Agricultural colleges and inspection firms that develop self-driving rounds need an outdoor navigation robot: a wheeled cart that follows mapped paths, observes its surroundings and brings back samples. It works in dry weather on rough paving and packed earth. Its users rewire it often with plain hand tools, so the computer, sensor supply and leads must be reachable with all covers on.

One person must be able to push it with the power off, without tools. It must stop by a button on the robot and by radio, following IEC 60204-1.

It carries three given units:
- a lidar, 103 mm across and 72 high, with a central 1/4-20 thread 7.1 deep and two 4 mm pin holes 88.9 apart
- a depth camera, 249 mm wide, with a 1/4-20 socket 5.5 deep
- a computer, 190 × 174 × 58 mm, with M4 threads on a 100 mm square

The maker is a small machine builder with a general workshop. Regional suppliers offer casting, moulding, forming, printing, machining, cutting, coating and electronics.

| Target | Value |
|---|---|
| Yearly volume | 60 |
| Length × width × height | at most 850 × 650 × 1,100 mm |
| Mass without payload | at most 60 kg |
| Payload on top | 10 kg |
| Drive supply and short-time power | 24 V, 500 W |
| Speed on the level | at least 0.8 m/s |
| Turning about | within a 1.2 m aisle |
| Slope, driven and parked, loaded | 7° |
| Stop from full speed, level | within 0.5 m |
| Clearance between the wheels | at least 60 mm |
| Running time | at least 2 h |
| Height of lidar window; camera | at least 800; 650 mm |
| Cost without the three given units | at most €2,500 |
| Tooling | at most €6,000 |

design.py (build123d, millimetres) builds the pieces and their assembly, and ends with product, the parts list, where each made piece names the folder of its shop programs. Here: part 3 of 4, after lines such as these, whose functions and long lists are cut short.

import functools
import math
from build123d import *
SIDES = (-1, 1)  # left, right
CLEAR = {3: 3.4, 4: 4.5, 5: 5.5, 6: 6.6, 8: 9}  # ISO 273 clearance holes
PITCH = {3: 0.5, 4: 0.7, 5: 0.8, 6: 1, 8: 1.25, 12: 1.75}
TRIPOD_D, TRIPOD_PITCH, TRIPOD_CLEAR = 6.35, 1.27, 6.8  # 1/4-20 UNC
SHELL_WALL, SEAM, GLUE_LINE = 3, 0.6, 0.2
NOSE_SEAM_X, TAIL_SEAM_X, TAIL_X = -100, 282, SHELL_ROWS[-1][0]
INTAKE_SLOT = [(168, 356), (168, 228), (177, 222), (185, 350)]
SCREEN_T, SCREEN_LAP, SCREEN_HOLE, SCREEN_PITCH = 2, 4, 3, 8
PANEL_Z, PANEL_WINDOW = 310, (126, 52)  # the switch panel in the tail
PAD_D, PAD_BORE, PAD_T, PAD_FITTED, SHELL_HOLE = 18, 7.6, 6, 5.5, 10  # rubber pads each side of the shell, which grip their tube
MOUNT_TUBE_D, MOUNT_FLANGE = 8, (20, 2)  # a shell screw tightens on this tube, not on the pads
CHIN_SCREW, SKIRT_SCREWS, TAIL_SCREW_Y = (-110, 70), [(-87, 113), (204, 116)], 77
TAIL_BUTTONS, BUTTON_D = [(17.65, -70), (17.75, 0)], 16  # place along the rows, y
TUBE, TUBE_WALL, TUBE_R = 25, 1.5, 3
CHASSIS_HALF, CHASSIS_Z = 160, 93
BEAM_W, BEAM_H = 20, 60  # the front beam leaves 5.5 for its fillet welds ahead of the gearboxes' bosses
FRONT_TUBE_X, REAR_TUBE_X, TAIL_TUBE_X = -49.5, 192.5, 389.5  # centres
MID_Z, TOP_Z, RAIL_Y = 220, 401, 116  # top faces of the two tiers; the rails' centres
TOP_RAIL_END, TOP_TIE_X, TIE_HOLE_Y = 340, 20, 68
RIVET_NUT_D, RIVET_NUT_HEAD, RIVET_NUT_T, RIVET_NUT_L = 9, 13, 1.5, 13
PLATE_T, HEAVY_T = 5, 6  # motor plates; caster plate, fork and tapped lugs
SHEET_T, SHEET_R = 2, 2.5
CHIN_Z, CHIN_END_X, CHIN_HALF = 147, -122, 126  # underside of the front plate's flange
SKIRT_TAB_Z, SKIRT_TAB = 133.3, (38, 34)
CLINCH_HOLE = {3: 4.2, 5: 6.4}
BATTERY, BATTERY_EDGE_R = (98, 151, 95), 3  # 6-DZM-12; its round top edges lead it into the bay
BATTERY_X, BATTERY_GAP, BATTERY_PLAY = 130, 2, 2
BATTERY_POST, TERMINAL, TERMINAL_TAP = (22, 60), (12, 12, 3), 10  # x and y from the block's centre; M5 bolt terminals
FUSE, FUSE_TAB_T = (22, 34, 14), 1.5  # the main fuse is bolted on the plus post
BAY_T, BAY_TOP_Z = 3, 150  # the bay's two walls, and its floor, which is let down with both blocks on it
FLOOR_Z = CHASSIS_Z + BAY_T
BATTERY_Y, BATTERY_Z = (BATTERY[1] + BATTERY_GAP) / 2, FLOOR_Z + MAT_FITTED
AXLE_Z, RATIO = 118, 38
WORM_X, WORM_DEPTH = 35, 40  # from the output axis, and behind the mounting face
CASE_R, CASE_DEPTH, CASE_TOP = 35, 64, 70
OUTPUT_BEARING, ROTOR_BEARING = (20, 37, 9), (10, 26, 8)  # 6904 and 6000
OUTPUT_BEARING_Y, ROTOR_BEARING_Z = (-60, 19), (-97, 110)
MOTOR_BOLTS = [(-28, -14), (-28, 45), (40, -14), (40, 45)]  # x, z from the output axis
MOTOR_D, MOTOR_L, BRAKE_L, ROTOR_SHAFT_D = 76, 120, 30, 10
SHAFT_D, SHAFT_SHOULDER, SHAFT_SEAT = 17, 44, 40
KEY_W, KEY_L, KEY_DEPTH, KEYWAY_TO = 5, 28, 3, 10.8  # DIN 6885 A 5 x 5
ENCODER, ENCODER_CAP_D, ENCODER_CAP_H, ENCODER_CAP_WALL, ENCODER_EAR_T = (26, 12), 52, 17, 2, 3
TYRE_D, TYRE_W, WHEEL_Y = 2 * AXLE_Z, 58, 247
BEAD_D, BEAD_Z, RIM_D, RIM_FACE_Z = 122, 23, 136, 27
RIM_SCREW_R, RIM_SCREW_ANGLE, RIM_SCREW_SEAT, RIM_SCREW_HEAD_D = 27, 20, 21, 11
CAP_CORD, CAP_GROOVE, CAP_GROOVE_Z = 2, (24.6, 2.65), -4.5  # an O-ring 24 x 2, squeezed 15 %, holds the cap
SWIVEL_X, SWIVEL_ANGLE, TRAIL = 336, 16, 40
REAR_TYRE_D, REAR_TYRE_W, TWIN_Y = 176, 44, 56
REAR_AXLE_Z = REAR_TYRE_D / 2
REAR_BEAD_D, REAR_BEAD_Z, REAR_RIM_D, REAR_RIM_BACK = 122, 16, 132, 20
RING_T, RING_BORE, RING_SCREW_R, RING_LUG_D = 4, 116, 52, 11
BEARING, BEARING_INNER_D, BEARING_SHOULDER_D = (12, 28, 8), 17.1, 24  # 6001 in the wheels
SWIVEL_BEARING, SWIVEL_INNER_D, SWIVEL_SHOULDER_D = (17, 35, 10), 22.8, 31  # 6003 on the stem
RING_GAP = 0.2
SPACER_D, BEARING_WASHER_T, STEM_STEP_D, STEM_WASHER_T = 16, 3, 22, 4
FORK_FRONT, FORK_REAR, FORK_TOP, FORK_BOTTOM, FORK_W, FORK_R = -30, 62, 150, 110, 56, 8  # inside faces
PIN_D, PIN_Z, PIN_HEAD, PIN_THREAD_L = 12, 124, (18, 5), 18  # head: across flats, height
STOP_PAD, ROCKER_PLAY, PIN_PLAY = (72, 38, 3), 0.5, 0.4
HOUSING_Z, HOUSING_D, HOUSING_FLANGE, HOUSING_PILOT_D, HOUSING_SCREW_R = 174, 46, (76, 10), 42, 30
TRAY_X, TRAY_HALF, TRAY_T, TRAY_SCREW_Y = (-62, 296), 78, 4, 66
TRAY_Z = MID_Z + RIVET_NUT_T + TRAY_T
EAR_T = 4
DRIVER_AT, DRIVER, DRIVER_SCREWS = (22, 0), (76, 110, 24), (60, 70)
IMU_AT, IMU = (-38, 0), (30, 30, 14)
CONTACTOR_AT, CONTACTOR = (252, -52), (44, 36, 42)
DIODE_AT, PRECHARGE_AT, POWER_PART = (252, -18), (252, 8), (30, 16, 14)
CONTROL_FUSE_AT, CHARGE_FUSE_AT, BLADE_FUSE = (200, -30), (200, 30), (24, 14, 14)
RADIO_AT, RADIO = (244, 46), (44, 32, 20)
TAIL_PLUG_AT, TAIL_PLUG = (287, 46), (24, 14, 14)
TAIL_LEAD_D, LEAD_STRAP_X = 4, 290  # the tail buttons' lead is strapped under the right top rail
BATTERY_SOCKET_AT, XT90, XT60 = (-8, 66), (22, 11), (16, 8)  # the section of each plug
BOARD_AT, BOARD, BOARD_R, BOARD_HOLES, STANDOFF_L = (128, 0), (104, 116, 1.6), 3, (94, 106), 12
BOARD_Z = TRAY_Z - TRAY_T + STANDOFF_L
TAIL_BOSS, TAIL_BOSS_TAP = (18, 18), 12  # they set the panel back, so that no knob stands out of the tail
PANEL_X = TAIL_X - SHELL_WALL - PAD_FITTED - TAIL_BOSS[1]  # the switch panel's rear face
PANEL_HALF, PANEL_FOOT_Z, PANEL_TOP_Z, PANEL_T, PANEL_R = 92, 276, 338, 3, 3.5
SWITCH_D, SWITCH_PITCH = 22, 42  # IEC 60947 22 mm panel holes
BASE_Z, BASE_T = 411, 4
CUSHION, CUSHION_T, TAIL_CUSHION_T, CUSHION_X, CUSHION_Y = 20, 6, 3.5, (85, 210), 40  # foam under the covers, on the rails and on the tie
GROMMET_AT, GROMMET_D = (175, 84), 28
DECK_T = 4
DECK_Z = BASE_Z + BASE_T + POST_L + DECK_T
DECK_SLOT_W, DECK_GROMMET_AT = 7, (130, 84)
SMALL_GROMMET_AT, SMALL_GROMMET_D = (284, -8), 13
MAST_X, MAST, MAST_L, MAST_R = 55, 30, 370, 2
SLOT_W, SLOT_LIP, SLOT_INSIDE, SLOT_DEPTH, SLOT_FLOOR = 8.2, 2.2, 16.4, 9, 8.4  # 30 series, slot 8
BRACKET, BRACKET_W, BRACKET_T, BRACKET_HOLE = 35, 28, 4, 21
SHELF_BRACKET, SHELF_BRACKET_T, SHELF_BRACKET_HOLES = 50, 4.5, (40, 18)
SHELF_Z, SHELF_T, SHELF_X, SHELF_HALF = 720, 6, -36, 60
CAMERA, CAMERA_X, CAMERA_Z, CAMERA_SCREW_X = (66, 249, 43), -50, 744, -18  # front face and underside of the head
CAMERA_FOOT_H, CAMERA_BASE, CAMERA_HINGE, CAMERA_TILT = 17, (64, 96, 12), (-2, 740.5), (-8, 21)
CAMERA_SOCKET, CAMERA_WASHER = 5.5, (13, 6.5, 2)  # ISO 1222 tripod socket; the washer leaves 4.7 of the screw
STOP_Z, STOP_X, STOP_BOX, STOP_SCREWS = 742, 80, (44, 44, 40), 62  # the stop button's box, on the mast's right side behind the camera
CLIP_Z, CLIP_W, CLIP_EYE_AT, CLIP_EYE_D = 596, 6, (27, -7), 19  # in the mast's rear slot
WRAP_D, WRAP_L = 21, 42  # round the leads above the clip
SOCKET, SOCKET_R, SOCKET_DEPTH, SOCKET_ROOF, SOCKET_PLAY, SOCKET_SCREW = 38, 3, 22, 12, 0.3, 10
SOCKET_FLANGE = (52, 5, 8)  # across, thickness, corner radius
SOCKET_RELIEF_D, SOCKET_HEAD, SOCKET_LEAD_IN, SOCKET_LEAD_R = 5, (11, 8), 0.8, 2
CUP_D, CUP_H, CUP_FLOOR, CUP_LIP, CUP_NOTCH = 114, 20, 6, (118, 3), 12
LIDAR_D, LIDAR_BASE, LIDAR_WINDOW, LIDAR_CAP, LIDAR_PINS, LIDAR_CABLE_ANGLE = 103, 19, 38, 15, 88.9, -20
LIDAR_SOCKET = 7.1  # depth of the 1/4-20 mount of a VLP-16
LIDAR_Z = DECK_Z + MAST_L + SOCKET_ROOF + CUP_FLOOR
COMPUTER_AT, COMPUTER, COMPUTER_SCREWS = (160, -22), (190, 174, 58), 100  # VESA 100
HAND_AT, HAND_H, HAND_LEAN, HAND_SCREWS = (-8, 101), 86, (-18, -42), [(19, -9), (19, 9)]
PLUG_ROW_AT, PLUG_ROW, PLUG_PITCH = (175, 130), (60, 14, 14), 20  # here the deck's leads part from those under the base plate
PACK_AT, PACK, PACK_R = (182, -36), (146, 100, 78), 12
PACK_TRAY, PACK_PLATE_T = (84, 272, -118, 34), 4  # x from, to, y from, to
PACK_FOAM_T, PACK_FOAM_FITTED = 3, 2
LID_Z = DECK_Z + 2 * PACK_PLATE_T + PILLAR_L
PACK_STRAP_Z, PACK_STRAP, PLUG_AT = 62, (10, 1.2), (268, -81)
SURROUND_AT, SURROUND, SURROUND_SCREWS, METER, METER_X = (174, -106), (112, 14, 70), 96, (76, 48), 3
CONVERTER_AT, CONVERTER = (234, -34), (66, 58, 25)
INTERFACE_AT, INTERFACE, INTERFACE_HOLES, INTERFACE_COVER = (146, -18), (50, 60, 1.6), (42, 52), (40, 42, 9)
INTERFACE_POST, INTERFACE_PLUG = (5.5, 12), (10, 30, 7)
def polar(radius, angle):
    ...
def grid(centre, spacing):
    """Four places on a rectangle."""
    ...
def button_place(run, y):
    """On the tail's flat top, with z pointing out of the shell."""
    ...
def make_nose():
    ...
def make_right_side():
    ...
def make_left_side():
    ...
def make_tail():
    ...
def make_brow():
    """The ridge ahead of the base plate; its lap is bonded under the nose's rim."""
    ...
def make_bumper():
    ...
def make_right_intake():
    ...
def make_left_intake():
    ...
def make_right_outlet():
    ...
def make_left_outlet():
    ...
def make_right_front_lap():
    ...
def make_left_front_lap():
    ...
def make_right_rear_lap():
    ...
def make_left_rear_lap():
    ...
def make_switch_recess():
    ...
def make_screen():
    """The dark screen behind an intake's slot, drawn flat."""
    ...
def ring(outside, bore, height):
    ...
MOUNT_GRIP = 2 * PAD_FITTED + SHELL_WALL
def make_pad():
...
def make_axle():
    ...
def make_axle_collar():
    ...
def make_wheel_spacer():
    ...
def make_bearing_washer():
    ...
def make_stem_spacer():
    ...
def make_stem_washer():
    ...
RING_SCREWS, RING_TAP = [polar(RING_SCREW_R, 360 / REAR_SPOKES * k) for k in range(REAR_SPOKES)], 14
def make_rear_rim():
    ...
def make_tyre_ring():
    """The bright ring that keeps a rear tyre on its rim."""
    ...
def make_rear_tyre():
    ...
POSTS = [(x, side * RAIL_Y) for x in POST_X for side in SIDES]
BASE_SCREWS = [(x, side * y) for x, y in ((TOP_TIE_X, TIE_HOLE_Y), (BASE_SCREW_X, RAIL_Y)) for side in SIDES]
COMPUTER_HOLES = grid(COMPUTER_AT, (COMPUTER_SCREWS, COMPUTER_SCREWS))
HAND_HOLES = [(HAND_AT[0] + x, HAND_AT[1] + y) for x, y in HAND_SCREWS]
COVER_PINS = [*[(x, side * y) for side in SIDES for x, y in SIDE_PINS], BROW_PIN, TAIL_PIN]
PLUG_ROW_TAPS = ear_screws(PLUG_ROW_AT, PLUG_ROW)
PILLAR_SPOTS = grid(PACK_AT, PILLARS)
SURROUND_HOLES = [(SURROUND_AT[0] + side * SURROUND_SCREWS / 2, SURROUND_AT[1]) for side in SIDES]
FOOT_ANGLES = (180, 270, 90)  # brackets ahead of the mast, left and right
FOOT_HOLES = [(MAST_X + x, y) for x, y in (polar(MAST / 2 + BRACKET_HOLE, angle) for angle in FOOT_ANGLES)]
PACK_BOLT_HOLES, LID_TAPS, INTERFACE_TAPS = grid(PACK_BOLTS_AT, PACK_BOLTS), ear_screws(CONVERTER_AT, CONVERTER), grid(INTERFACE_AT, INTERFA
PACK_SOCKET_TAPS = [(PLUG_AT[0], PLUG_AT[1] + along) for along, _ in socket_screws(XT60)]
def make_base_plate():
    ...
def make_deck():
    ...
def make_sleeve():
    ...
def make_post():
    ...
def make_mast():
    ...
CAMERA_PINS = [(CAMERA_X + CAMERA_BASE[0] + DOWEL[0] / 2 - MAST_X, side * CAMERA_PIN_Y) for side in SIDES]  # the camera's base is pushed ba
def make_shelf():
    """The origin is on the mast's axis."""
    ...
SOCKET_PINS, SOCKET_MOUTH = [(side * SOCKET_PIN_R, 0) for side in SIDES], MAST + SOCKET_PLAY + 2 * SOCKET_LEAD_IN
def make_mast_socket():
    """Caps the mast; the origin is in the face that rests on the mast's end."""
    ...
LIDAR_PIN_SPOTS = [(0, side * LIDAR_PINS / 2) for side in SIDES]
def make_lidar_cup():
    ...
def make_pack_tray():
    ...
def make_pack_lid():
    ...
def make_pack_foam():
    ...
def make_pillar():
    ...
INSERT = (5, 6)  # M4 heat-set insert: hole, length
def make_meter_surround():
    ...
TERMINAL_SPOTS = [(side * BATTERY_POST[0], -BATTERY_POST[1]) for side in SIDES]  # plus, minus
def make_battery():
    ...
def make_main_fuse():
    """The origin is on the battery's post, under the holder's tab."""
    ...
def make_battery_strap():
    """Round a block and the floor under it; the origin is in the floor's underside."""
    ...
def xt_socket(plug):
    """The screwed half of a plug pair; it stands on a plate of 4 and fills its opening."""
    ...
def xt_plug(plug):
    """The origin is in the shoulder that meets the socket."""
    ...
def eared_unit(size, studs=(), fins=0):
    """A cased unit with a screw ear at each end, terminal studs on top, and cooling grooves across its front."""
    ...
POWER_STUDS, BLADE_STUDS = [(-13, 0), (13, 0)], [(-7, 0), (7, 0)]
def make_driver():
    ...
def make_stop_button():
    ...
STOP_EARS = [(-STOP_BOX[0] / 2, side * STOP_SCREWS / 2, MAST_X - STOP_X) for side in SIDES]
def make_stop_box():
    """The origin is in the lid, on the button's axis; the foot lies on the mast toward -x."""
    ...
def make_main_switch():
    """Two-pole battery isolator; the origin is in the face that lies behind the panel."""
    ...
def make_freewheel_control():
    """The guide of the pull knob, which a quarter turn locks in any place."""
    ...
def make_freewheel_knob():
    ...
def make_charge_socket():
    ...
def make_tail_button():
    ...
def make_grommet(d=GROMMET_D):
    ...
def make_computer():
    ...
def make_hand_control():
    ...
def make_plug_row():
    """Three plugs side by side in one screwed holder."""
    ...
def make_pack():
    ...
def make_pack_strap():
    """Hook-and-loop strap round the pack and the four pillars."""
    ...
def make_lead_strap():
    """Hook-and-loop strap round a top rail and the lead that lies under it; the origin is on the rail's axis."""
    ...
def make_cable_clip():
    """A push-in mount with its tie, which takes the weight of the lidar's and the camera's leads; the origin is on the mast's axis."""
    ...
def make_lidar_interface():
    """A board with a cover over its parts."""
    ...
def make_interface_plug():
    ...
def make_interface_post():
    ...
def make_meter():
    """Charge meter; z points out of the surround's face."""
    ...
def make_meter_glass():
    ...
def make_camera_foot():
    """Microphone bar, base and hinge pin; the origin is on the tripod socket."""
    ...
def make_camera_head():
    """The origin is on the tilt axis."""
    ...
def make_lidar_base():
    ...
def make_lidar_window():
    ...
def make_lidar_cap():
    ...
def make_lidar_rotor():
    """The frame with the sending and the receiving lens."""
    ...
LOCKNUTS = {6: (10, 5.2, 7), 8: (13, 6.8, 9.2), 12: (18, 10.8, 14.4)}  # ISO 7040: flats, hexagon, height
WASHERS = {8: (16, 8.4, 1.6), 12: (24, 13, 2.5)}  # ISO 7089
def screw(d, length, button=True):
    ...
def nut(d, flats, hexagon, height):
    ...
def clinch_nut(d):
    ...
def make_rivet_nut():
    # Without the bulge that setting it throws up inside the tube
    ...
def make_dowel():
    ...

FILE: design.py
def make_slot_nut():
    """z = 0 bears under the slot's lips, which run along x; a sprung ball on the slot's floor keeps it where it is put."""
    with BuildPart() as part:
        with BuildSketch(Plane.YZ):
            Polygon((7.8, 0), (3.9, 0), (3.9, 1.8), (-3.9, 1.8), (-3.9, 0), (-7.8, 0), (-7.8, -2.4), (-5.5, -4.7), (5.5, -4.7), (7.8, -2.4), align=None)
        extrude(amount=8, both=True)
        with Locations((-5.5, 0, SLOT_LIP - SLOT_DEPTH + 2.2)):
            Sphere(2.2)
        Hole(6 / 2)
    return part.part


def corner_bracket(size, t, holes):
    """Die-cast 30 series bracket, with its legs along x and z."""
    with BuildPart() as bracket:
        with BuildSketch(Plane.XZ):
            Polygon((0, 0), (size, 0), (size, t), (t, size), (0, size), align=None)
        extrude(amount=BRACKET_W / 2, both=True)
        with Locations((t, 0, t)):
            Box(size, BRACKET_W - 5, size, align=(Align.MIN, Align.CENTER, Align.MIN), mode=Mode.SUBTRACT)
        for along in holes:
            with Locations((along, 0, 0), facing((0, 0, along), (1, 0, 0))):
                Hole(CLEAR[6] / 2, t)
    return bracket.part


if __name__ == "__main__":
    UP, DOWN, AHEAD, ASTERN = (0, 0, 1), (0, 0, -1), (-1, 0, 0), (1, 0, 0)
    over = lambda spots, z: [Pos(x, y, z) for x, y in spots]
    under = lambda spots, z: [facing((x, y, z), DOWN) for x, y in spots]
    copies = lambda places, piece: [place * piece for place in places]
    each = lambda frames, *places: [frame * place for frame in frames for place in places]
    lift = lambda z: Pos(0, 0, z)

    GEARBOXES = [Pos(0, side * CHASSIS_HALF, AXLE_Z) for side in SIDES]
    SHAFTS = [facing((0, side * CHASSIS_HALF, AXLE_Z), (0, side, 0)) for side in SIDES]
    WHEELS = each(SHAFTS, lift(WHEEL_Y - CHASSIS_HALF))
    MOTOR_Y, MOTOR_Z = CHASSIS_HALF - WORM_DEPTH, AXLE_Z + CASE_TOP
    MOTORS = [Pos(WORM_X, side * MOTOR_Y, MOTOR_Z) * Rot(0, 0, side * 90) for side in SIDES]
    LEVERS = [facing((0, side * (CHASSIS_HALF - CASE_DEPTH), AXLE_Z), (0, -side, 0), (LEVER_EYE[0], 0, LEVER_EYE[1])) for side in SIDES]
    CASTER = Pos(SWIVEL_X, 0, 0) * Rot(0, 0, SWIVEL_ANGLE)
    TWINS = [CASTER * facing((TRAIL, side * TWIN_Y, REAR_AXLE_Z), (0, side, 0)) for side in SIDES]
    SWIVEL_BEARINGS = each([CASTER], lift(HOUSING_Z), lift(HOUSING_TOP - SWIVEL_BEARING[2]))
    BEARINGS, BEARING_WASHERS = each(TWINS, lift(-REAR_RIM_BACK), lift(OUTER_BEARING_Z)), each(TWINS, lift(OUTER_BEARING_Z + BEARING[2]))
    PIN_END = CASTER * facing((FORK_FRONT - HEAVY_T, 0, PIN_Z), AHEAD)
    BATTERY_TOP, LUGS = BATTERY_Z + BATTERY[2], [(BATTERY_X + x, y) for x, y in LUG_SPOTS]
    BATTERIES = [Pos(BATTERY_X, side * BATTERY_Y, BATTERY_Z) * Rot(0, 0, 90 - 90 * side) for side in SIDES]
    TERMINALS = each(BATTERIES, *over(TERMINAL_SPOTS, BATTERY[2] + TERMINAL[2]))  # the left block's plus and minus, then the right one's
    CAPS = each(WHEELS, lift(RIM_FACE_Z)) + each(TWINS, lift(REAR_BEAD_Z))
    FRONT_SCREW_PLACES = [facing((FRONT_PLATE_X, y, z), AHEAD) for y, z in FRONT_SCREW_SPOTS]
    RIVET_NUTS = [*FRONT_SCREW_PLACES, *over(TRAY_SCREWS, MID_Z + RIVET_NUT_T)]
    SWITCHES = [facing((PANEL_X, k * SWITCH_PITCH, PANEL_Z), ASTERN) for k in (-1, 0, 1)]
    TAIL_BOSSES = [facing((PANEL_X, side * TAIL_SCREW_Y, PANEL_Z), ASTERN) for side in SIDES]
    # On each bracket's face, pointing at the shell: chin, front and rear of the sides, tail
    SHELL_MOUNTS = [*under(CHIN_NUTS, CHIN_Z), *under([(SKIRT_SCREWS[1][0], side * SKIRT_SCREWS[1][1]) for side in SIDES], SKIRT_TAB_Z),
                    *each(TAIL_BOSSES, lift(TAIL_BOSS[1]))]
    behind = lambda thickness: lift(-thickness) * Rot(180, 0, 0)
    BASE_TOP, DECK_UNDER, PACK_Z = BASE_Z + BASE_T, DECK_Z - DECK_T, DECK_Z + PACK_PLATE_T
    MAST_TOP = Pos(MAST_X, 0, DECK_Z + MAST_L)
    BRACKETS = [Pos(MAST_X, 0, DECK_Z) * Rot(0, 0, angle) * Pos(MAST / 2, 0, 0) for angle in FOOT_ANGLES]
    UNDER_SHELF = Pos(MAST_X - MAST / 2, 0, SHELF_Z - SHELF_T) * Rot(0, 180, 0)
    STOP = facing((STOP_X, (MAST + STOP_BOX[0]) / 2, STOP_Z), ASTERN)
    # On the mast's faces, each with the thickness that its screw clamps: foot brackets, shelf bracket, stop box, socket
    SLOT_SPOTS = [*[(place, BRACKET_T) for place in each(BRACKETS, facing((0, 0, BRACKET_HOLE), ASTERN, UP))],
                  *[(UNDER_SHELF * facing((0, 0, along), ASTERN, UP), SHELF_BRACKET_T) for along in SHELF_BRACKET_HOLES],
                  *[(STOP * facing(ear, ASTERN), BRACKET_T) for ear in STOP_EARS],
                  *[(MAST_TOP * facing((0, side * MAST / 2, -SOCKET_SCREW), (0, side, 0), UP), (SOCKET - MAST) / 2) for side in SIDES]]
    BATTERY_SOCKET, PACK_SOCKET = Pos(*BATTERY_SOCKET_AT, TRAY_Z), Pos(*PLUG_AT, LID_Z) * Rot(0, 0, -90)
    INTERFACE_Z, CAMERA_MOUNT = LID_Z + INTERFACE_POST[1], facing((CAMERA_SCREW_X, 0, SHELF_Z - SHELF_T), DOWN)
    LIDAR = Pos(MAST_X, 0, LIDAR_Z) * Rot(0, 0, LIDAR_CABLE_ANGLE)
    METER_PLACE = facing((SURROUND_AT[0] + METER_X, SURROUND_AT[1] - SURROUND[1] / 2, PACK_Z + SURROUND[2] / 2), (0, -1, 0))
    SCREEN_Y, SCREEN_Z = INTAKE_SLOT[1]
    screen = make_screen()

    assembly = Compound(children=[
        *copies([Plane.XZ.location * Pos(0, AXLE_Z, z) for z in (CHASSIS_HALF, -CHASSIS_HALF - PLATE_T)], make_motor_plate()),  # Motor plate
        Pos(FRONT_X + BEAM_W / 2, 0, CHASSIS_Z + BEAM_H / 2) * make_front_beam(),  # Front beam-1
        *copies(over([(FRONT_TUBE_X, 0), (REAR_TUBE_X, 0)], MID_Z - TUBE / 2), make_cross_tube()),  # Cross tube
        *copies([facing((x, 0, (FLOOR_Z + BAY_TOP_Z) / 2), way) for x, way in zip(BAY_X, (ASTERN, AHEAD))], make_bay_wall()),  # Bay wall
        *copies(over(LUGS, FLOOR_Z), make_floor_lug()),  # Floor lug
        *copies(over([(BAY_X[1] + SKIRT_TAB[0] / 2, side * SKIRT_SCREWS[1][1]) for side in SIDES], SKIRT_TAB_Z), make_skirt_tab()),  # Skirt tab
        *copies(over([(MID_END_X + CASTER_RAIL_L / 2, side * RAIL_Y) for side in SIDES], MID_Z - TUBE / 2), make_caster_rail()),  # Caster rail
        *copies([facing((TAIL_TUBE_X, 0, MID_Z - TUBE / 2), DOWN), Pos(TOP_TIE_X, 0, TOP_Z - TUBE / 2)], make_tie_tube()),  # Tie tube
        Pos(SWIVEL_X, 0, MID_Z) * make_caster_plate(),  # Caster plate-1
        *copies(over([(x, side * RAIL_Y) for side in SIDES for x in (FRONT_TUBE_X, REAR_TUBE_X)], MID_Z + UPRIGHT_L / 2), make_upright()),  # Upright
        *copies(over([(FRONT_X + TOP_RAIL_L / 2, side * RAIL_Y) for side in SIDES], TOP_Z - TUBE / 2), make_top_rail()),  # Top rail
        *copies(RIVET_NUTS, make_rivet_nut()),  # Rivet nut
        Pos(FRONT_PLATE_X, 0, 0) * make_front_plate(),  # Front plate-1
        *copies(each(FRONT_SCREW_PLACES, lift(SHEET_T)), screw(6, 12)),  # Front plate screw

        Pos(SWIVEL_X, 0, 0) * make_housing(),  # Caster housing-1
        *copies(over([(SWIVEL_X + x, y) for x, y in HOUSING_SCREWS], HOUSING_TOP), screw(6, 16, False)),  # Housing screw
        *copies(SWIVEL_BEARINGS, ring(SWIVEL_BEARING[1], SWIVEL_INNER_D + 2 * RING_GAP, SWIVEL_BEARING[2])),  # Swivel outer ring
        *copies(SWIVEL_BEARINGS, ring(SWIVEL_INNER_D, SWIVEL_BEARING[0], SWIVEL_BEARING[2])),  # Swivel inner ring
        *copies(BEARINGS, ring(BEARING[1], BEARING_INNER_D + 2 * RING_GAP, BEARING[2])),  # Bearing outer ring
        *copies(BEARINGS, ring(BEARING_INNER_D, BEARING[0], BEARING[2])),  # Bearing inner ring
        CASTER * make_stem(),  # Caster stem-1
        CASTER * lift(HOUSING_Z + SWIVEL_BEARING[2]) * make_stem_spacer(),  # Stem spacer-1
        CASTER * lift(HOUSING_TOP) * make_stem_washer(),  # Stem washer-1
        CASTER * make_fork(),  # Caster fork-1
        CASTER * Pos((FORK_FRONT + FORK_REAR) / 2, 0, FORK_TOP - STOP_PAD[2]) * make_stop_pad(),  # Stop pad-1
        CASTER * make_rocker(),  # Rocker-1
        *copies([CASTER * facing((x, 0, PIN_Z), way) for x, way in zip(ROCKER_X, (AHEAD, ASTERN))], make_bush()),  # Rocker bush
        PIN_END * lift(-HEAVY_T - PIN_L) * make_rocker_pin(),  # Rocker pin-1
        PIN_END * ring(*WASHERS[8]),  # Pin washer-1
        *copies(BEARING_WASHERS, make_bearing_washer()),  # Bearing washer
        *copies([CASTER * lift(HOUSING_TOP + STEM_WASHER_T), PIN_END * lift(WASHERS[8][2])], nut(8, *LOCKNUTS[8])),  # Caster locknut
        *copies(each(BEARING_WASHERS, lift(BEARING_WASHER_T)), screw(8, 16)),  # Axle screw
        CASTER * facing((TRAIL, 0, REAR_AXLE_Z), (0, 1, 0)) * make_axle(),  # Rear axle-1
        *copies(each(TWINS, lift(-REAR_RIM_BACK - AXLE_COLLAR_L)), make_axle_collar()),  # Axle collar
        *copies(each(TWINS, lift(BEARING[2] - REAR_RIM_BACK)), make_wheel_spacer()),  # Wheel spacer
        *copies(TWINS, make_rear_rim()),  # Rear rim
        *copies(TWINS, make_rear_tyre()),  # Rear tyre
        *copies(each(TWINS, lift(REAR_BEAD_Z)), make_tyre_ring()),  # Tyre ring
        *copies(each(TWINS, *over(RING_SCREWS, REAR_BEAD_Z + RING_T)), screw(4, 16)),  # Ring screw

        Pos(BATTERY_X, 0, CHASSIS_Z) * make_battery_floor(),  # Battery floor-1
        *copies(under(LUGS, CHASSIS_Z), screw(6, 10)),  # Floor screw
        Pos(BATTERY_X, 0, FLOOR_Z) * make_battery_mat(),  # Battery mat-1
        *copies(BATTERIES, make_battery()),  # Traction battery
        TERMINALS[2] * make_main_fuse(),  # Main fuse-1
        *copies([*TERMINALS[:2], TERMINALS[2] * lift(FUSE_TAB_T), TERMINALS[3]], screw(5, 8)),  # Terminal screw

        *copies(over([(BATTERY_X, side * BATTERY_Y) for side in SIDES], CHASSIS_Z), make_battery_strap()),  # Battery strap

        GEARBOXES[0] * make_left_gearbox(),  # Left gearbox-1
        GEARBOXES[1] * make_right_gearbox(),  # Right gearbox-1
        *copies(SHAFTS, make_output_shaft()),  # Output shaft
        *copies(SHAFTS, make_worm_wheel()),  # Worm wheel
        *copies(SHAFTS, make_clutch_pin()),  # Clutch pin
        *copies(LEVERS, make_clutch_lever()),  # Clutch lever
        *copies(each(SHAFTS, *map(lift, OUTPUT_BEARING_Y)), make_output_bearing()),  # Output bearing
        *copies(each(SHAFTS, lift(OUTPUT_BEARING_Y[1] + OUTPUT_BEARING[2] + 1)), make_output_seal()),  # Output seal
        *copies(MOTORS, make_motor_can()),  # Motor
        *copies(MOTORS, make_armature()),  # Armature
        *copies(each(MOTORS, *map(lift, ROTOR_BEARING_Z)), make_rotor_bearing()),  # Armature bearing
        *copies(each(MOTORS, lift(-6)), make_grease_seal()),  # Grease seal
        *copies(each(MOTORS, lift(MOTOR_L)), make_brake()),  # Brake
        *copies(each(MOTORS, lift(ADAPTER_Z)), make_encoder_adapter()),  # Encoder adapter
        *copies(each(MOTORS, lift(ENCODER_Z)), make_encoder()),  # Encoder
        *copies(each(MOTORS, lift(ENCODER_Z)), make_encoder_disc()),  # Encoder disc
        *copies(each(MOTORS, *over(ENCODER_SCREWS, ENCODER_Z + ENCODER_EAR_T)), screw(3, 6, False)),  # Encoder screw
        *copies(each(MOTORS, lift(ENCODER_Z)), make_encoder_cap()),  # Encoder cap
        *copies(each(MOTORS, *over(CAP_SCREWS, ENCODER_Z + ENCODER_EAR_T)), screw(4, 16, False)),  # Encoder cap screw
        *copies([facing((x, side * (CHASSIS_HALF + PLATE_T), AXLE_Z + z), (0, side, 0)) for side in SIDES for x, z in MOTOR_BOLTS], screw(8, 20)),  # Motor screw

        *copies(each(SHAFTS, Pos(SHAFT_D / 2 - KEY_DEPTH, 0, KEY_Z)), make_key()),  # Key
        *copies(WHEELS, make_hub()),  # Hub
        *copies(each(WHEELS, lift(HUB_NUT_Z)), ring(*WASHERS[12])),  # Hub washer
        *copies(each(WHEELS, lift(HUB_NUT_Z + WASHERS[12][2])), nut(12, *LOCKNUTS[12])),  # Hub nut
        *copies(each(WHEELS, lift(HUB_FACE_Z) * Rot(180, 0, 0)), make_inner_rim()),  # Inner rim
        *copies(WHEELS, make_tyre()),  # Drive tyre
        *copies(WHEELS, make_outer_rim()),  # Outer rim
        *copies(each(WHEELS, *over(RIM_SCREWS, RIM_SCREW_SEAT)), screw(6, 16, False)),  # Rim screw
        *copies(CAPS, make_hub_cap()),  # Hub cap
        *copies(each(CAPS, lift(CAP_GROOVE_Z + CAP_GROOVE[1] / 2)), make_cap_ring()),  # Cap ring

        lift(TRAY_Z - TRAY_T) * make_tray(),  # Electronics tray-1
        *copies(over(TRAY_SCREWS, TRAY_Z), screw(6, 16)),  # Tray screw
        *copies(over(STANDOFFS, TRAY_Z - TRAY_T), ring(CLINCH_HOLE[3], 3, STANDOFF_L)),  # Standoff
        Pos(*BOARD_AT, BOARD_Z) * make_controller_board(),  # Controller board-1
        *copies(over(STANDOFFS, BOARD_Z + BOARD[2]) + over(INTERFACE_TAPS, INTERFACE_Z + INTERFACE[2]), screw(3, 6)),  # Board screw
        Pos(*DRIVER_AT, TRAY_Z) * make_driver(),  # Motor driver-1
        Pos(*IMU_AT, TRAY_Z) * Rot(0, 0, 90) * eared_unit(IMU),  # Inertial unit-1
        Pos(*CONTACTOR_AT, TRAY_Z) * eared_unit(CONTACTOR, POWER_STUDS),  # Contactor-1
        Pos(*DIODE_AT, TRAY_Z) * eared_unit(POWER_PART, BLADE_STUDS),  # Bypass diode-1
        Pos(*PRECHARGE_AT, TRAY_Z) * eared_unit(POWER_PART, BLADE_STUDS),  # Precharge resistor-1
        Pos(*CONTROL_FUSE_AT, TRAY_Z) * Rot(0, 0, 90) * eared_unit(BLADE_FUSE, BLADE_STUDS),  # Control fuse-1
        Pos(*CHARGE_FUSE_AT, TRAY_Z) * Rot(0, 0, 90) * eared_unit(BLADE_FUSE, BLADE_STUDS),  # Charge fuse-1
        Pos(*RADIO_AT, TRAY_Z) * eared_unit(RADIO),  # Radio stop-1
        Pos(*TAIL_PLUG_AT, TRAY_Z) * Rot(0, 0, 90) * eared_unit(TAIL_PLUG),  # Tail plug-1
        BATTERY_SOCKET * xt_socket(XT90),  # Battery socket-1
        BATTERY_SOCKET * lift(-TRAY_T) * xt_plug(XT90),  # Battery plug-1
        *copies(over(BATTERY_SOCKET_TAPS, TRAY_Z + EAR_T) + over(PACK_SOCKET_TAPS, LID_Z + EAR_T), screw(3, 8)),  # Socket screw
        *copies(over(TRAY_TAPS, TRAY_Z + EAR_T) + over(LID_TAPS, LID_Z + EAR_T) + over(HAND_HOLES + PLUG_ROW_TAPS, BASE_TOP + EAR_T), screw(4, 8)),  # Unit screw
        Pos(TAIL_TUBE_X, 0, MID_Z) * make_switch_panel(),  # Switch panel-1
        *copies(TAIL_BOSSES, make_tail_boss()),  # Tail boss
        SWITCHES[0] * lift(-PANEL_T) * make_main_switch(),  # Main switch-1
        *copies(each(SWITCHES[:1], *over(ISOLATOR_HOLES, 0)), screw(4, 10)),  # Switch screw
        SWITCHES[1] * make_freewheel_control(),  # Freewheel control-1
        SWITCHES[1] * make_freewheel_knob(),  # Freewheel knob-1
        SWITCHES[2] * make_charge_socket(),  # Charge socket-1
        *copies(each(SWITCHES[1:], behind(PANEL_T)), nut(SWITCH_D, 27, 5, 5)),  # Panel nut

        Location() * make_nose(),  # Nose-1
        Location() * make_bumper(),  # Bumper-1
        Location() * make_brow(),  # Brow-1
        Location() * make_left_intake(),  # Left intake-1
        Location() * make_right_intake(),  # Right intake-1
        facing((NOSE_SEAM_X + SCREEN_T, -SCREEN_Y, SCREEN_Z), AHEAD, (0, -1, 0)) * screen,  # Intake screen-1
        facing((NOSE_SEAM_X, SCREEN_Y, SCREEN_Z), ASTERN) * screen,  # Intake screen-2
        Location() * make_left_side(),  # Left side-1
        Location() * make_right_side(),  # Right side-1
        Location() * make_left_front_lap(),  # Left front lap-1
        Location() * make_right_front_lap(),  # Right front lap-1
        Location() * make_left_rear_lap(),  # Left rear lap-1
        Location() * make_right_rear_lap(),  # Right rear lap-1
        Location() * make_tail(),  # Tail-1
        facing((TAIL_X - SHELL_WALL - GLUE_LINE, 0, PANEL_Z), AHEAD) * make_switch_recess(),  # Switch recess-1
        Location() * make_left_outlet(),  # Left outlet-1
        Location() * make_right_outlet(),  # Right outlet-1
        *copies([button_place(*spot) for spot in TAIL_BUTTONS], make_tail_button()),  # Tail button
        Pos(LEAD_STRAP_X, RAIL_Y, TOP_Z - TUBE / 2) * make_lead_strap(),  # Lead strap-1
        *copies(each(SHELL_MOUNTS[:4], behind(SHEET_T)), clinch_nut(5)),  # Shell nut
        *copies(SHELL_MOUNTS + each(SHELL_MOUNTS, lift(MOUNT_GRIP - PAD_T)), make_pad()),  # Rubber pad
        *copies(SHELL_MOUNTS, make_mount_tube()),  # Mount tube
        *copies(each(SHELL_MOUNTS, lift(MOUNT_GRIP + MOUNT_FLANGE[1])), screw(5, 25)),  # Shell screw
        *copies(over(COVER_PINS, BASE_TOP), screw(4, 12)),  # Cover screw

        *copies(over([(x, side * y) for x, y in (*[(x, RAIL_Y) for x in CUSHION_X], (TOP_TIE_X, CUSHION_Y)) for side in SIDES], TOP_Z), make_cushion()),  # Cushion
        *copies(over([(TOP_RAIL_END - CUSHION / 2, side * RAIL_Y) for side in SIDES], TOP_Z), make_tail_cushion()),  # Tail cushion
        *copies(over(POSTS + BASE_SCREWS, TOP_Z), make_sleeve()),  # Sleeve
        lift(BASE_Z) * make_base_plate(),  # Base plate-1
        *copies(over(BASE_SCREWS, BASE_TOP), screw(6, 16)),  # Base screw
        *copies([Pos(*GROMMET_AT, BASE_Z), Pos(*DECK_GROMMET_AT, DECK_UNDER)], make_grommet()),  # Grommet
        Pos(*COMPUTER_AT, BASE_TOP) * make_computer(),  # Computer-1
        *copies(under(COMPUTER_HOLES, BASE_Z), screw(4, 10)),  # Computer screw
        Pos(*HAND_AT, BASE_TOP) * make_hand_control(),  # Hand control-1
        Pos(*PLUG_ROW_AT, BASE_TOP) * make_plug_row(),  # Plug row-1
        *copies(over(POSTS, BASE_TOP), make_post()),  # Deck post
        lift(DECK_UNDER) * make_deck(),  # Deck-1
        Pos(*SMALL_GROMMET_AT, DECK_UNDER) * make_grommet(SMALL_GROMMET_D),  # Small grommet-1
        *copies(over(POSTS, DECK_Z), screw(6, 16)),  # Deck screw

        lift(DECK_Z) * make_pack_tray(),  # Pack tray-1
        *copies(over(PACK_BOLT_HOLES, PACK_Z), screw(6, 16, False)),  # Pack bolt
        *copies(over(PILLAR_SPOTS, PACK_Z), make_pillar()),  # Pillar
        *copies(under(PILLAR_SPOTS + SURROUND_HOLES, DECK_UNDER), screw(4, 16)),  # Tray foot screw
        Pos(*PACK_AT, PACK_Z) * make_pack(),  # Sensor battery-1
        Pos(*PACK_AT, PACK_Z + PACK_STRAP_Z) * make_pack_strap(),  # Pack strap-1
        Pos(*PACK_AT, LID_Z - PACK_PLATE_T - PACK_FOAM_T) * make_pack_foam(),  # Pack foam-1
        lift(LID_Z - PACK_PLATE_T) * make_pack_lid(),  # Pack lid-1
        *copies(over(PILLAR_SPOTS, LID_Z), screw(4, 12)),  # Lid screw
        PACK_SOCKET * xt_socket(XT60),  # Pack socket-1
        PACK_SOCKET * lift(-PACK_PLATE_T) * xt_plug(XT60),  # Pack plug-1
        Pos(*SURROUND_AT, PACK_Z) * make_meter_surround(),  # Meter surround-1
        *copies(under(SURROUND_HOLES, PACK_Z), turned((4, 0), (INSERT[0], 0), (INSERT[0], -INSERT[1]), (4, -INSERT[1]))),  # Insert
        METER_PLACE * make_meter(),  # Charge meter-1
        METER_PLACE * make_meter_glass(),  # Meter glass-1
        Pos(*CONVERTER_AT, LID_Z) * eared_unit(CONVERTER, fins=6),  # Converter-1
        *copies(over(INTERFACE_TAPS, LID_Z), make_interface_post()),  # Interface post
        Pos(*INTERFACE_AT, INTERFACE_Z) * make_lidar_interface(),  # Lidar interface-1
        Pos(INTERFACE_AT[0] - INTERFACE[0] / 2, INTERFACE_AT[1], INTERFACE_Z + INTERFACE[2]) * make_interface_plug(),  # Interface plug-1

        Pos(MAST_X, 0, DECK_Z) * make_mast(),  # Mast-1
        facing((MAST_X, 0, DECK_UNDER), DOWN) * screw(8, 20),  # Mast screw-1
        Pos(MAST_X, 0, CLIP_Z) * make_cable_clip(),  # Cable clip-1
        Pos(MAST_X + CLIP_EYE_AT[0], CLIP_EYE_AT[1], CLIP_Z + CLIP_W) * ring(WRAP_D, CLIP_EYE_D, WRAP_L),  # Cable wrap-1
        *copies(BRACKETS, corner_bracket(BRACKET, BRACKET_T, [BRACKET_HOLE])),  # Corner bracket
        UNDER_SHELF * corner_bracket(SHELF_BRACKET, SHELF_BRACKET_T, SHELF_BRACKET_HOLES),  # Shelf bracket-1
        *copies([place * lift(-SLOT_LIP) for place, _ in SLOT_SPOTS], make_slot_nut()),  # Slot nut
        *copies([place * lift(clamped) for place, clamped in SLOT_SPOTS], screw(6, 12)),  # Slot screw
        STOP * make_stop_box(),  # Stop box-1
        STOP * make_stop_button(),  # Stop button-1
        *copies(over(FOOT_HOLES, DECK_Z + BRACKET_T), screw(6, 16)),  # Foot screw
        *copies(under(FOOT_HOLES + PACK_BOLT_HOLES, DECK_UNDER), nut(6, *LOCKNUTS[6])),  # Foot nut
        Pos(MAST_X, 0, SHELF_Z - SHELF_T) * make_shelf(),  # Camera shelf-1
        *copies([UNDER_SHELF * Pos(along, 0, SHELF_BRACKET_T) for along in SHELF_BRACKET_HOLES], screw(6, 10)),  # Shelf screw
        *copies([Pos(MAST_X + x, y, SHELF_Z - SHELF_T) for x, y in CAMERA_PINS], make_dowel()),  # Camera pin
        Pos(CAMERA_SCREW_X, 0, SHELF_Z) * make_camera_foot(),  # Camera foot-1
        Pos(CAMERA_HINGE[0], 0, CAMERA_HINGE[1]) * make_camera_head(),  # Camera head-1
        CAMERA_MOUNT * ring(*CAMERA_WASHER),  # Camera washer-1
        CAMERA_MOUNT * lift(CAMERA_WASHER[2]) * screw(TRIPOD_D, 12.7, False),  # Camera screw-1
        MAST_TOP * make_mast_socket(),  # Mast socket-1
        LIDAR * lift(-CUP_FLOOR) * make_lidar_cup(),  # Lidar cup-1
        *copies(each([LIDAR], *over(LIDAR_PIN_SPOTS, -CUP_FLOOR)) + each([MAST_TOP], *over(SOCKET_PINS, SOCKET_ROOF - SOCKET_FLANGE[1])), make_dowel()),  # Lidar pin
        MAST_TOP * facing((0, 0, SOCKET_HEAD[1]), DOWN) * screw(TRIPOD_D, 15.9, False),  # Lidar screw-1
        LIDAR * make_lidar_base(),  # Lidar base-1
        LIDAR * lift(LIDAR_BASE) * make_lidar_window(),  # Lidar window-1
        LIDAR * lift(LIDAR_BASE + LIDAR_WINDOW) * make_lidar_cap(),  # Lidar cap-1
        LIDAR * lift(LIDAR_BASE + 0.1) * make_lidar_rotor(),  # Lidar rotor-1
    ])

    def some(piece, *numbers):
        return [f"{piece}-{n}" for n in numbers]

    def run(piece, first, last):
        return some(piece, *range(first, last + 1))

    def share(piece, unit, count=1):
        """The copies that belong to unit 1 (left) or 2 (right)."""
        return run(piece, count * (unit - 1) + 1, count * unit)

    def made(name, material, finish, **more):
        return {name: {"folder": name.lower().replace(" ", "_"), "material": material, "finish": finish, **more}}

    def bought(name, what, finish=None, grams=None, **more):
        return {name: {"bought": what, **({"finish": finish} if finish else {}), **({"grams": grams} if grams else {}), **more}}

    def thread(d, start, end, male=False, pitch=None):
        return {"male": male, "d": d, "pitch": pitch or PITCH[d], "from": list(start), "to": list(end)}

    def tapped(d, spots, top, bottom, pitch=None):
        return [thread(d, (x, y, top), (x, y, bottom), pitch=pitch) for x, y in spots]

    STEEL, ALUMINIUM, SHEET_ALUMINIUM, SHAFT_STEEL = "mild steel S235", "aluminium 6061-T6", "aluminium 5052-H32", "steel C45"
    WHITE, BLACK, FRAME_PAINT, BRIGHT = "#f6f6f6 plastic", "#1c1d1f plastic", "#25272a paint", "aluminium"
    GEARMOTOR = "wheelchair gear motor 24 V 250 W, worm reducer 38:1, with a brake of 0.3 N m and a freewheel clutch"
    FREEWHEEL_UNIT, STOP_UNIT = "twist-lock pull control, 20 mm stroke, with two Bowden cables", "emergency stop button, 22 mm, 1 NC, in its box"
    BATTERY_PLUGS, PACK_PLUGS, INTERFACE_UNIT = "XT90 plug pair 45 A with panel socket", "XT60 plug pair 30 A with panel socket", "lidar interface board 12 V, Ethernet, with its supply plug"
    LIDAR_UNIT, CAMERA_UNIT = "16-beam lidar 12 V 8 W with its own motor", "time-of-flight depth camera 12 V 15 W on a friction hinge"
    ENCODER_UNIT, METER_UNIT = "quadrature encoder 200 counts 5 V", "snap-in battery meter 8 to 80 V"
    CABLE_HOLDER = "push-in cable holder for slot 8, with tie and hook-and-loop wrap"
    ORIGIN = [(0, 0)]
    gearbox_threads = lambda side: [thread(8, (x, 0, z), (x, -side * 18, z)) for x, z in MOTOR_BOLTS]
    panel_thread = [thread(SWITCH_D, (0, 0, 0), (0, 0, -14), True, 1)]

    pieces = {}

    for entry in (
        *[made(name, STEEL, FRAME_PAINT) for name in ("Motor plate", "Front beam", "Cross tube", "Bay wall", "Floor lug", "Skirt tab", "Caster rail", "Tie tube", "Caster plate",
                                                      "Upright", "Top rail", "Sleeve", "Switch panel", "Tail boss", "Battery floor")],
        made("Front plate", "stainless steel 304", "stainless steel"),
        made("Caster housing", ALUMINIUM, BRIGHT),
        *[made(name, STEEL, "zinc steel") for name in ("Caster stem", "Caster fork")],
        *[made(name, SHAFT_STEEL, "zinc steel") for name in ("Rocker pin", "Rear axle", "Hub", "Bearing washer", "Stem washer")],
        made("Deck post", "free-cutting steel 11SMnPb30", "zinc steel"),
        *[made(name, ALUMINIUM, BRIGHT) for name in ("Stem spacer", "Axle collar", "Wheel spacer", "Rocker", "Encoder adapter", "Outer rim", "Hub cap", "Mount tube", "Mast socket")],
        *[made(name, SHEET_ALUMINIUM, BRIGHT) for name in ("Tyre ring", "Electronics tray", "Base plate", "Deck", "Camera shelf")],
        *[made(name, SHEET_ALUMINIUM, "#202124 paint") for name in ("Inner rim", "Pack tray", "Pack lid")],
        made("Pillar", ALUMINIUM, "#202124 paint"),
        made("Lidar cup", ALUMINIUM, "white paint"),
        made("Mast", "aluminium 6063-T6", BRIGHT),
        made("Rear rim", "acetal (POM)", BLACK),
        made("Stop pad", "rubber PU", "black rubber"),
        *[made(name, "rubber EPDM", "black rubber") for name in ("Battery mat", "Rubber pad")],
        *[made(name, "foam", "black foam") for name in ("Cushion", "Tail cushion", "Pack foam")],
        *[made(name, "ASA", WHITE) for name in ("Nose", "Left side", "Right side", "Tail")],
        *[made(name, "PA12", "#f6f6f6 paint") for name in ("Brow", "Left intake", "Right intake", "Left outlet", "Right outlet")],
        *[made(name, "PA12", WHITE) for name in ("Left front lap", "Right front lap", "Left rear lap", "Right rear lap")],
        *[made(name, "ASA", BLACK) for name in ("Bumper", "Encoder cap", "Meter surround", "Switch recess")],
        made("Intake screen", "ABS", "#45484c plastic"),
        made("Controller board", "FR4", "green"),
        bought("Left gearbox", GEARMOTOR, BRIGHT, 850, threads=gearbox_threads(-1)),
        bought("Right gearbox", GEARMOTOR, BRIGHT, 850, threads=gearbox_threads(1)),
        bought("Output shaft", GEARMOTOR, "steel", 330, threads=[thread(12, (0, 0, SHAFT_SHOULDER + SHAFT_SEAT), (0, 0, SHAFT_END), True)]),
        bought("Worm wheel", GEARMOTOR, "bronze", 300),
        bought("Clutch pin", GEARMOTOR, "steel", 13),
        bought("Clutch lever", GEARMOTOR, "zinc steel", 35),
        bought("Freewheel control", FREEWHEEL_UNIT, "zinc steel", 120, threads=panel_thread),
        bought("Freewheel knob", FREEWHEEL_UNIT, BLACK, 20),
        bought("Output bearing", GEARMOTOR, "steel", 37),
        bought("Armature bearing", GEARMOTOR, "steel", 19),
        bought("Output seal", GEARMOTOR, "black rubber", 7, material="rubber NBR"),
        bought("Grease seal", GEARMOTOR, "black rubber", 2, material="rubber NBR"),
        bought("Motor", GEARMOTOR, "black paint", 1100),
        bought("Armature", GEARMOTOR, "copper", 1000),
        bought("Brake", GEARMOTOR, "zinc steel", 420, threads=tapped(4, CAP_SCREWS, BRAKE_L, BRAKE_L - 12)),
        bought("Encoder", ENCODER_UNIT, BLACK, 12),
        bought("Encoder disc", ENCODER_UNIT, BRIGHT, 3),
        bought("Key", "parallel key DIN 6885 A 5x5x28", "steel", 5),
        bought("Drive tyre", "foam-filled tyre 236 x 58 for a 122 rim, block tread", "#3a3b3d rubber", 1200, material="rubber"),
        bought("Rear tyre", "low-profile solid tyre 176 x 44 for a 122 rim, ribbed", "#2c2d2f rubber", 480, material="rubber"),
        bought("Rocker bush", "flanged sintered bronze bush 12x16x12", "bronze", 9, material="sintered bronze"),
        # All six caster bearings are sealed on both sides (2RS)
        *[bought(f"{name} {part} ring", what) for name, what in (("Swivel", "BEARING 6003"), ("Bearing", "BEARING 6001")) for part in ("outer", "inner")],
        bought("Traction battery", "sealed lead-acid battery 12 V 12 Ah with M5 bolt terminals", "#2b2c2e plastic", 3900,
               threads=tapped(5, TERMINAL_SPOTS, BATTERY[2] + TERMINAL[2], BATTERY[2] + TERMINAL[2] - TERMINAL_TAP)),
        bought("Battery socket", BATTERY_PLUGS, BLACK, 14),
        bought("Battery plug", BATTERY_PLUGS, "#e8c23a plastic", 9),
        bought("Battery strap", "webbing strap 25 mm with cam buckle", "black fabric", 35, material="fabric"),
        bought("Motor driver", "dual regenerative motor driver 24 V 2 x 25 A, limited to 2 x 15 A, with a quick-stop input", BRIGHT, 220),
        bought("Inertial unit", "inertial measurement unit 5 V", "#c8641e paint", 30),
        bought("Contactor", "DC contactor 80 A, coil 24 V, with a mirror contact", BLACK, 230),
        bought("Bypass diode", "power diode module 100 V 50 A, insulated base", BLACK, 30),
        bought("Precharge resistor", "aluminium-clad resistor 47 ohm 25 W", BRIGHT, 16),
        bought("Main fuse", "MIDI fuse 30 A in a battery-post holder", BLACK, 40),
        bought("Tail plug", "latching plug pair, 4 poles, in a screwed holder", BLACK, 12),
        bought("Control fuse", "blade fuse 3 A in its holder", BLACK, 12),
        bought("Charge fuse", "blade fuse 5 A in its holder", BLACK, 12),
        bought("Radio stop", "radio stop receiver 24 V with relay contact", "#8a8d90 plastic", 50),
        bought("Main switch", "battery main switch 48 V 100 A, two poles, M6 studs", BLACK, 210, threads=tapped(4, ISOLATOR_HOLES, 0, -9)),
        bought("Stop button", STOP_UNIT, "#c0281e plastic", 45),
        bought("Stop box", STOP_UNIT, "#e8c23a plastic", 50),
        bought("Charge socket", "charging socket 24 V 5 A, 22 mm, 5 poles with inhibit", BLACK, 25, threads=panel_thread),
        bought("Panel nut", "panel nut M22x1", "zinc steel", 8, threads=tapped(SWITCH_D, ORIGIN, 0, 5, 1)),
        bought("Tail button", "snap-in sealed push button, 16 mm, for walls of 2 to 4", "#3c3f43 plastic", 12),
        bought("Computer", "industrial computer 12 V 45 W with a 12 V powered USB port", "#b9bcbf paint", 1900, threads=tapped(4, grid((0, 0), (COMPUTER_SCREWS, COMPUTER_SCREWS)), 0, 8)),
        bought("Hand control", "USB hand control with foot", BLACK, 120),
        bought("Plug row", "three latching plug pairs, 4 poles, each coded differently, in a screwed holder", BLACK, 30),
        bought("Sensor battery", "lithium-ion battery pack 24 V 12 Ah with protection board, thermistor, 15 A fuse, and switch and charging leads", "#1668c8 plastic", 1900),
        bought("Pack strap", "hook-and-loop strap 10 mm", "black fabric", 6, material="fabric"),
        bought("Lead strap", "hook-and-loop strap 10 mm", "black fabric", 1, material="fabric"),
        bought("Cable clip", CABLE_HOLDER, BLACK, 2, material="PA6"),
        bought("Cable wrap", CABLE_HOLDER, "black fabric", 3, material="fabric"),
        bought("Camera washer", "washer 6.5 x 13 x 2", "stainless steel", 2),
        bought("Pack socket", PACK_PLUGS, BLACK, 8),
        bought("Pack plug", PACK_PLUGS, "#e8c23a plastic", 6),
        bought("Charge meter", METER_UNIT, "#2d2f34 plastic", 50),
        bought("Meter glass", METER_UNIT, "#7d888c plastic", 10),
        bought("Converter", "DC converter 24 V to 12 V 10 A", BRIGHT, 210),
        bought("Lidar interface", INTERFACE_UNIT, "#34363a plastic", 45),
        bought("Interface plug", INTERFACE_UNIT, "#e8c23a plastic", 3),
        bought("Interface post", "hexagon spacer M3 x 12, male and female", "blackened steel", 2,
               threads=[thread(3, (0, 0, 0), (0, 0, -PACK_PLATE_T), True), *tapped(3, ORIGIN, INTERFACE_POST[1], INTERFACE_POST[1] / 2)]),
        bought("Camera foot", CAMERA_UNIT, BLACK, 270, threads=tapped(TRIPOD_D, ORIGIN, 0, CAMERA_SOCKET, TRIPOD_PITCH)),
        bought("Camera head", CAMERA_UNIT, BLACK, 700),
        bought("Lidar base", LIDAR_UNIT, BRIGHT, 380, threads=tapped(TRIPOD_D, ORIGIN, 0, LIDAR_SOCKET, TRIPOD_PITCH)),
        bought("Lidar window", LIDAR_UNIT, "#0e2a28 plastic", 40),
        bought("Lidar cap", LIDAR_UNIT, BRIGHT, 150),
        bought("Lidar rotor", LIDAR_UNIT, BLACK, 260),
        bought("Grommet", "rubber grommet 22 x 28", "black rubber", 4, material="rubber"),
        bought("Small grommet", "rubber grommet 7 x 13", "black rubber", 1, material="rubber"),
        bought("Corner bracket", "die-cast corner bracket, 30 series", BRIGHT, 22),
        bought("Shelf bracket", "die-cast corner bracket 50 x 50, 30 series", BRIGHT, 42),
        bought("Slot nut", "slot nut M6 with spring ball, slot 8", "zinc steel", 8, threads=tapped(6, ORIGIN, 1.8, -4.7)),
        bought("Rivet nut", "blind rivet nut M6, flat head", "zinc steel", 4, threads=tapped(6, ORIGIN, 0, -RIVET_NUT_L)),
        *[bought(name, f"socket cap screw 1/4-20 x {inch}", "stainless steel", 6, threads=[thread(TRIPOD_D, (0, 0, 0), (0, 0, -length), True, TRIPOD_PITCH)])
          for name, inch, length in (("Camera screw", "1/2", 12.7), ("Lidar screw", "5/8", 15.9))],
        # Tightening torques in N m: caster locknuts 7, deck posts 5, hub nuts 40, shell screws 1.5
        # Screws in tapped metal go in with medium thread locker; the four clinch nuts in the front plate are the hardened kind for stainless sheet
        *[bought(name, what, "stainless steel" if what.startswith(("ISO7380", "ISO4762")) else None) for name, what in {
            "Shell nut": "CLINCH M5", "Standoff": "STANDOFF M3x12", "Insert": "INSERT M4x6", "Lidar pin": "ISO2338 4x10", "Camera pin": "ISO2338 4x10", "Cap ring": "ORING 24x2",
            "Pin washer": "ISO7089 M8", "Hub washer": "ISO7089 M12",
            "Caster locknut": "ISO7040 M8", "Hub nut": "ISO7040 M12", "Foot nut": "ISO7040 M6",
            "Housing screw": "ISO4762 M6x16", "Rim screw": "ISO4762 M6x16", "Pack bolt": "ISO4762 M6x16", "Encoder screw": "ISO4762 M3x6", "Encoder cap screw": "ISO4762 M4x16",
            "Front plate screw": "ISO7380 M6x12", "Tray screw": "ISO7380 M6x16", "Slot screw": "ISO7380 M6x12", "Deck screw": "ISO7380 M6x16", "Foot screw": "ISO7380 M6x16",
            "Base screw": "ISO7380 M6x16", "Shelf screw": "ISO7380 M6x10", "Floor screw": "ISO7380 M6x10", "Axle screw": "ISO7380 M8x16", "Motor screw": "ISO7380 M8x20", "Mast screw": "ISO7380 M8x20",
            "Shell screw": "ISO7380 M5x25", "Terminal screw": "ISO7380 M5x8", "Ring screw": "ISO7380 M4x16", "Tray foot screw": "ISO7380 M4x16", "Lid screw": "ISO7380 M4x12", "Cover screw": "ISO7380 M4x12",
            "Computer screw": "ISO7380 M4x10", "Switch screw": "ISO7380 M4x10", "Unit screw": "ISO7380 M4x8", "Socket screw": "ISO7380 M3x8", "Board screw": "ISO7380 M3x6"}.items()],
    ):
        pieces.update(entry)

    HANDS = ((1, "left", -1), (2, "right", 1))
    bodies = {"frame": ["Motor plate-1"]}
    for n, hand, side in HANDS:
        bodies[f"{hand} wheel"] = [f"{piece}-{n}" for piece in ("Output shaft", "Worm wheel", "Key", "Hub", "Hub washer", "Hub nut", "Inner rim", "Drive tyre", "Outer rim", "Hub cap", "Cap ring")] + share("Rim screw", n, 4)
        bodies[f"{hand} clutch"], bodies[f"{hand} lever"] = [f"Clutch pin-{n}"], [f"Clutch lever-{n}"]
        bodies[f"{hand} rotor"] = [f"Armature-{n}", f"Encoder disc-{n}"]
        bodies[f"{hand} rear wheel"] = [f"Rear rim-{n}", f"Rear tyre-{n}", f"Tyre ring-{n}", f"Hub cap-{n + 2}", f"Cap ring-{n + 2}", *share("Ring screw", n, 5), *share("Bearing outer ring", n, 2)]
    bodies["caster"] = ["Caster stem-1", "Caster fork-1", "Stem spacer-1", "Stop pad-1", "Rocker pin-1", *run("Swivel inner ring", 1, 2), "Stem washer-1", "Pin washer-1", *run("Caster locknut", 1, 2)]
    bodies["rocker"] = ["Rocker-1", "Rear axle-1", *run("Rocker bush", 1, 2), *run("Axle collar", 1, 2), *run("Wheel spacer", 1, 2), *run("Bearing inner ring", 1, 4),
                        *run("Bearing washer", 1, 2), *run("Axle screw", 1, 2)]
    bodies["freewheel knob"] = ["Freewheel knob-1"]
    bodies["camera head"] = ["Camera head-1"]
    bodies["lidar rotor"] = ["Lidar rotor-1"]

    join = lambda how, base, others: [[other, base, how] for other in others]
    pairs = lambda how, these, those: [[a, b, how] for a, b in zip(these, those)]
    CROSS_MEMBERS = ["Front beam-1", "Cross tube-1", "Cross tube-2", "Bay wall-1", "Bay wall-2"]
    RIVET_HOSTS = ["Front beam-1"] * 6 + some("Cross tube", 1, 1, 2, 2)
    SLEEVE_HOSTS = some("Top rail", 1, 2, 1, 2) + some("Tie tube", 2, 2) + some("Top rail", 1, 2)
    MOUNT_HOSTS = ["Front plate-1"] * 4 + some("Skirt tab", 1, 2) + some("Tail boss", 1, 2)
    CUSHIONS, CUSHION_HOSTS = run("Cushion", 1, 6) + run("Tail cushion", 1, 2), some("Top rail", 1, 2, 1, 2) + some("Tie tube", 2, 2) + some("Top rail", 1, 2)
    joins = [
        # MIG fillet welds
        *join("weld", "Motor plate-1", CROSS_MEMBERS), *join("weld", "Motor plate-2", CROSS_MEMBERS),
        *pairs("weld", run("Floor lug", 1, 4), some("Bay wall", 1, 1, 2, 2)), *join("weld", "Bay wall-2", run("Skirt tab", 1, 2)), ["Switch panel-1", "Tie tube-1", "weld"],
        *[weld for base in ("Cross tube-2", "Tie tube-1", "Caster plate-1") for weld in join("weld", base, run("Caster rail", 1, 2))],
        *pairs("weld", run("Upright", 1, 4), some("Cross tube", 1, 2, 1, 2)), *pairs("weld", run("Upright", 1, 4), some("Top rail", 1, 1, 2, 2)),
        *join("weld", "Tie tube-2", run("Top rail", 1, 2)), *pairs("weld", run("Sleeve", 1, 8), SLEEVE_HOSTS), *join("weld", "Switch panel-1", run("Tail boss", 1, 2)),
        ["Caster stem-1", "Caster fork-1", "weld"],
        *pairs("crimp", run("Rivet nut", 1, 10), RIVET_HOSTS),
        *join("press", "Front plate-1", run("Shell nut", 1, 4)),
        *join("press", "Electronics tray-1", run("Standoff", 1, 4)),
        *join("press", "Meter surround-1", run("Insert", 1, 2)),  # knurled, and sunk in hot
        *join("press", "Caster housing-1", run("Swivel outer ring", 1, 2)), *pairs("press", run("Bearing outer ring", 1, 4), some("Rear rim", 1, 1, 2, 2)),
        *join("press", "Rocker-1", run("Rocker bush", 1, 2)), *join("press", "Lidar cup-1", run("Lidar pin", 1, 2)),
        *join("press", "Mast socket-1", run("Lidar pin", 3, 4)), *join("press", "Camera shelf-1", run("Camera pin", 1, 2)),
        *pairs("press", run("Cap ring", 1, 4), run("Hub cap", 1, 4)), *pairs("press", run("Cap ring", 1, 4), run("Hub", 1, 2) + run("Rear rim", 1, 2)),
        *pairs("press", run("Key", 1, 2), run("Output shaft", 1, 2)),
        *pairs("press", run("Encoder disc", 1, 2), run("Armature", 1, 2)),  # slid on and locked by the set screw that its hub is sold with
        # The tyres are stretched onto their rims and held between two flanges
        *pairs("press", run("Drive tyre", 1, 2), run("Inner rim", 1, 2)), *pairs("press", run("Rear tyre", 1, 2), run("Rear rim", 1, 2)),
        ["Charge meter-1", "Meter surround-1", "snap"], ["Cable clip-1", "Mast-1", "snap"],
        *join("snap", "Tail-1", run("Tail button", 1, 2)), ["Grommet-1", "Base plate-1", "snap"], *join("snap", "Deck-1", ["Grommet-2", "Small grommet-1"]),
        # Methacrylate bonds in the shell, polyurethane glue under the stop pad; the other pads and the mat are self-adhesive
        *join("glue", "Nose-1", ["Bumper-1", "Brow-1", "Left intake-1", "Right intake-1"]), *join("glue", "Tail-1", ["Left outlet-1", "Right outlet-1", "Switch recess-1"]),
        *[[f"{hand} {end} lap-1", f"{hand} side-1", "glue"] for hand in ("Left", "Right") for end in ("front", "rear")],
        *pairs("glue", run("Intake screen", 1, 2), ["Left intake-1", "Right intake-1"]),
        *pairs("glue", run("Rubber pad", 1, 16), MOUNT_HOSTS + run("Mount tube", 1, 8)), *pairs("glue", CUSHIONS, CUSHION_HOSTS),
        ["Meter glass-1", "Charge meter-1", "glue"],  # as sold
        ["Stop pad-1", "Caster fork-1", "glue"], ["Battery mat-1", "Battery floor-1", "glue"],
        ["Pack foam-1", "Pack lid-1", "glue"],
        ["Pack strap-1", "Sensor battery-1", "tie"], ["Lead strap-1", "Top rail-2", "tie"],
        *pairs("tie", run("Battery strap", 1, 2), run("Traction battery", 1, 2)),  # each is threaded through two slots of the floor
    ]

    spot = lambda place: list(place.position)
    TRAILING, ACROSS = [*polar(1, SWIVEL_ANGLE), 0], [*polar(1, SWIVEL_ANGLE + 90), 0]
    hinge = lambda name, on, at, axis, **more: {"name": name, "type": "hinge", "on": on, "moves": name, "at": at, "axis": axis, **more}
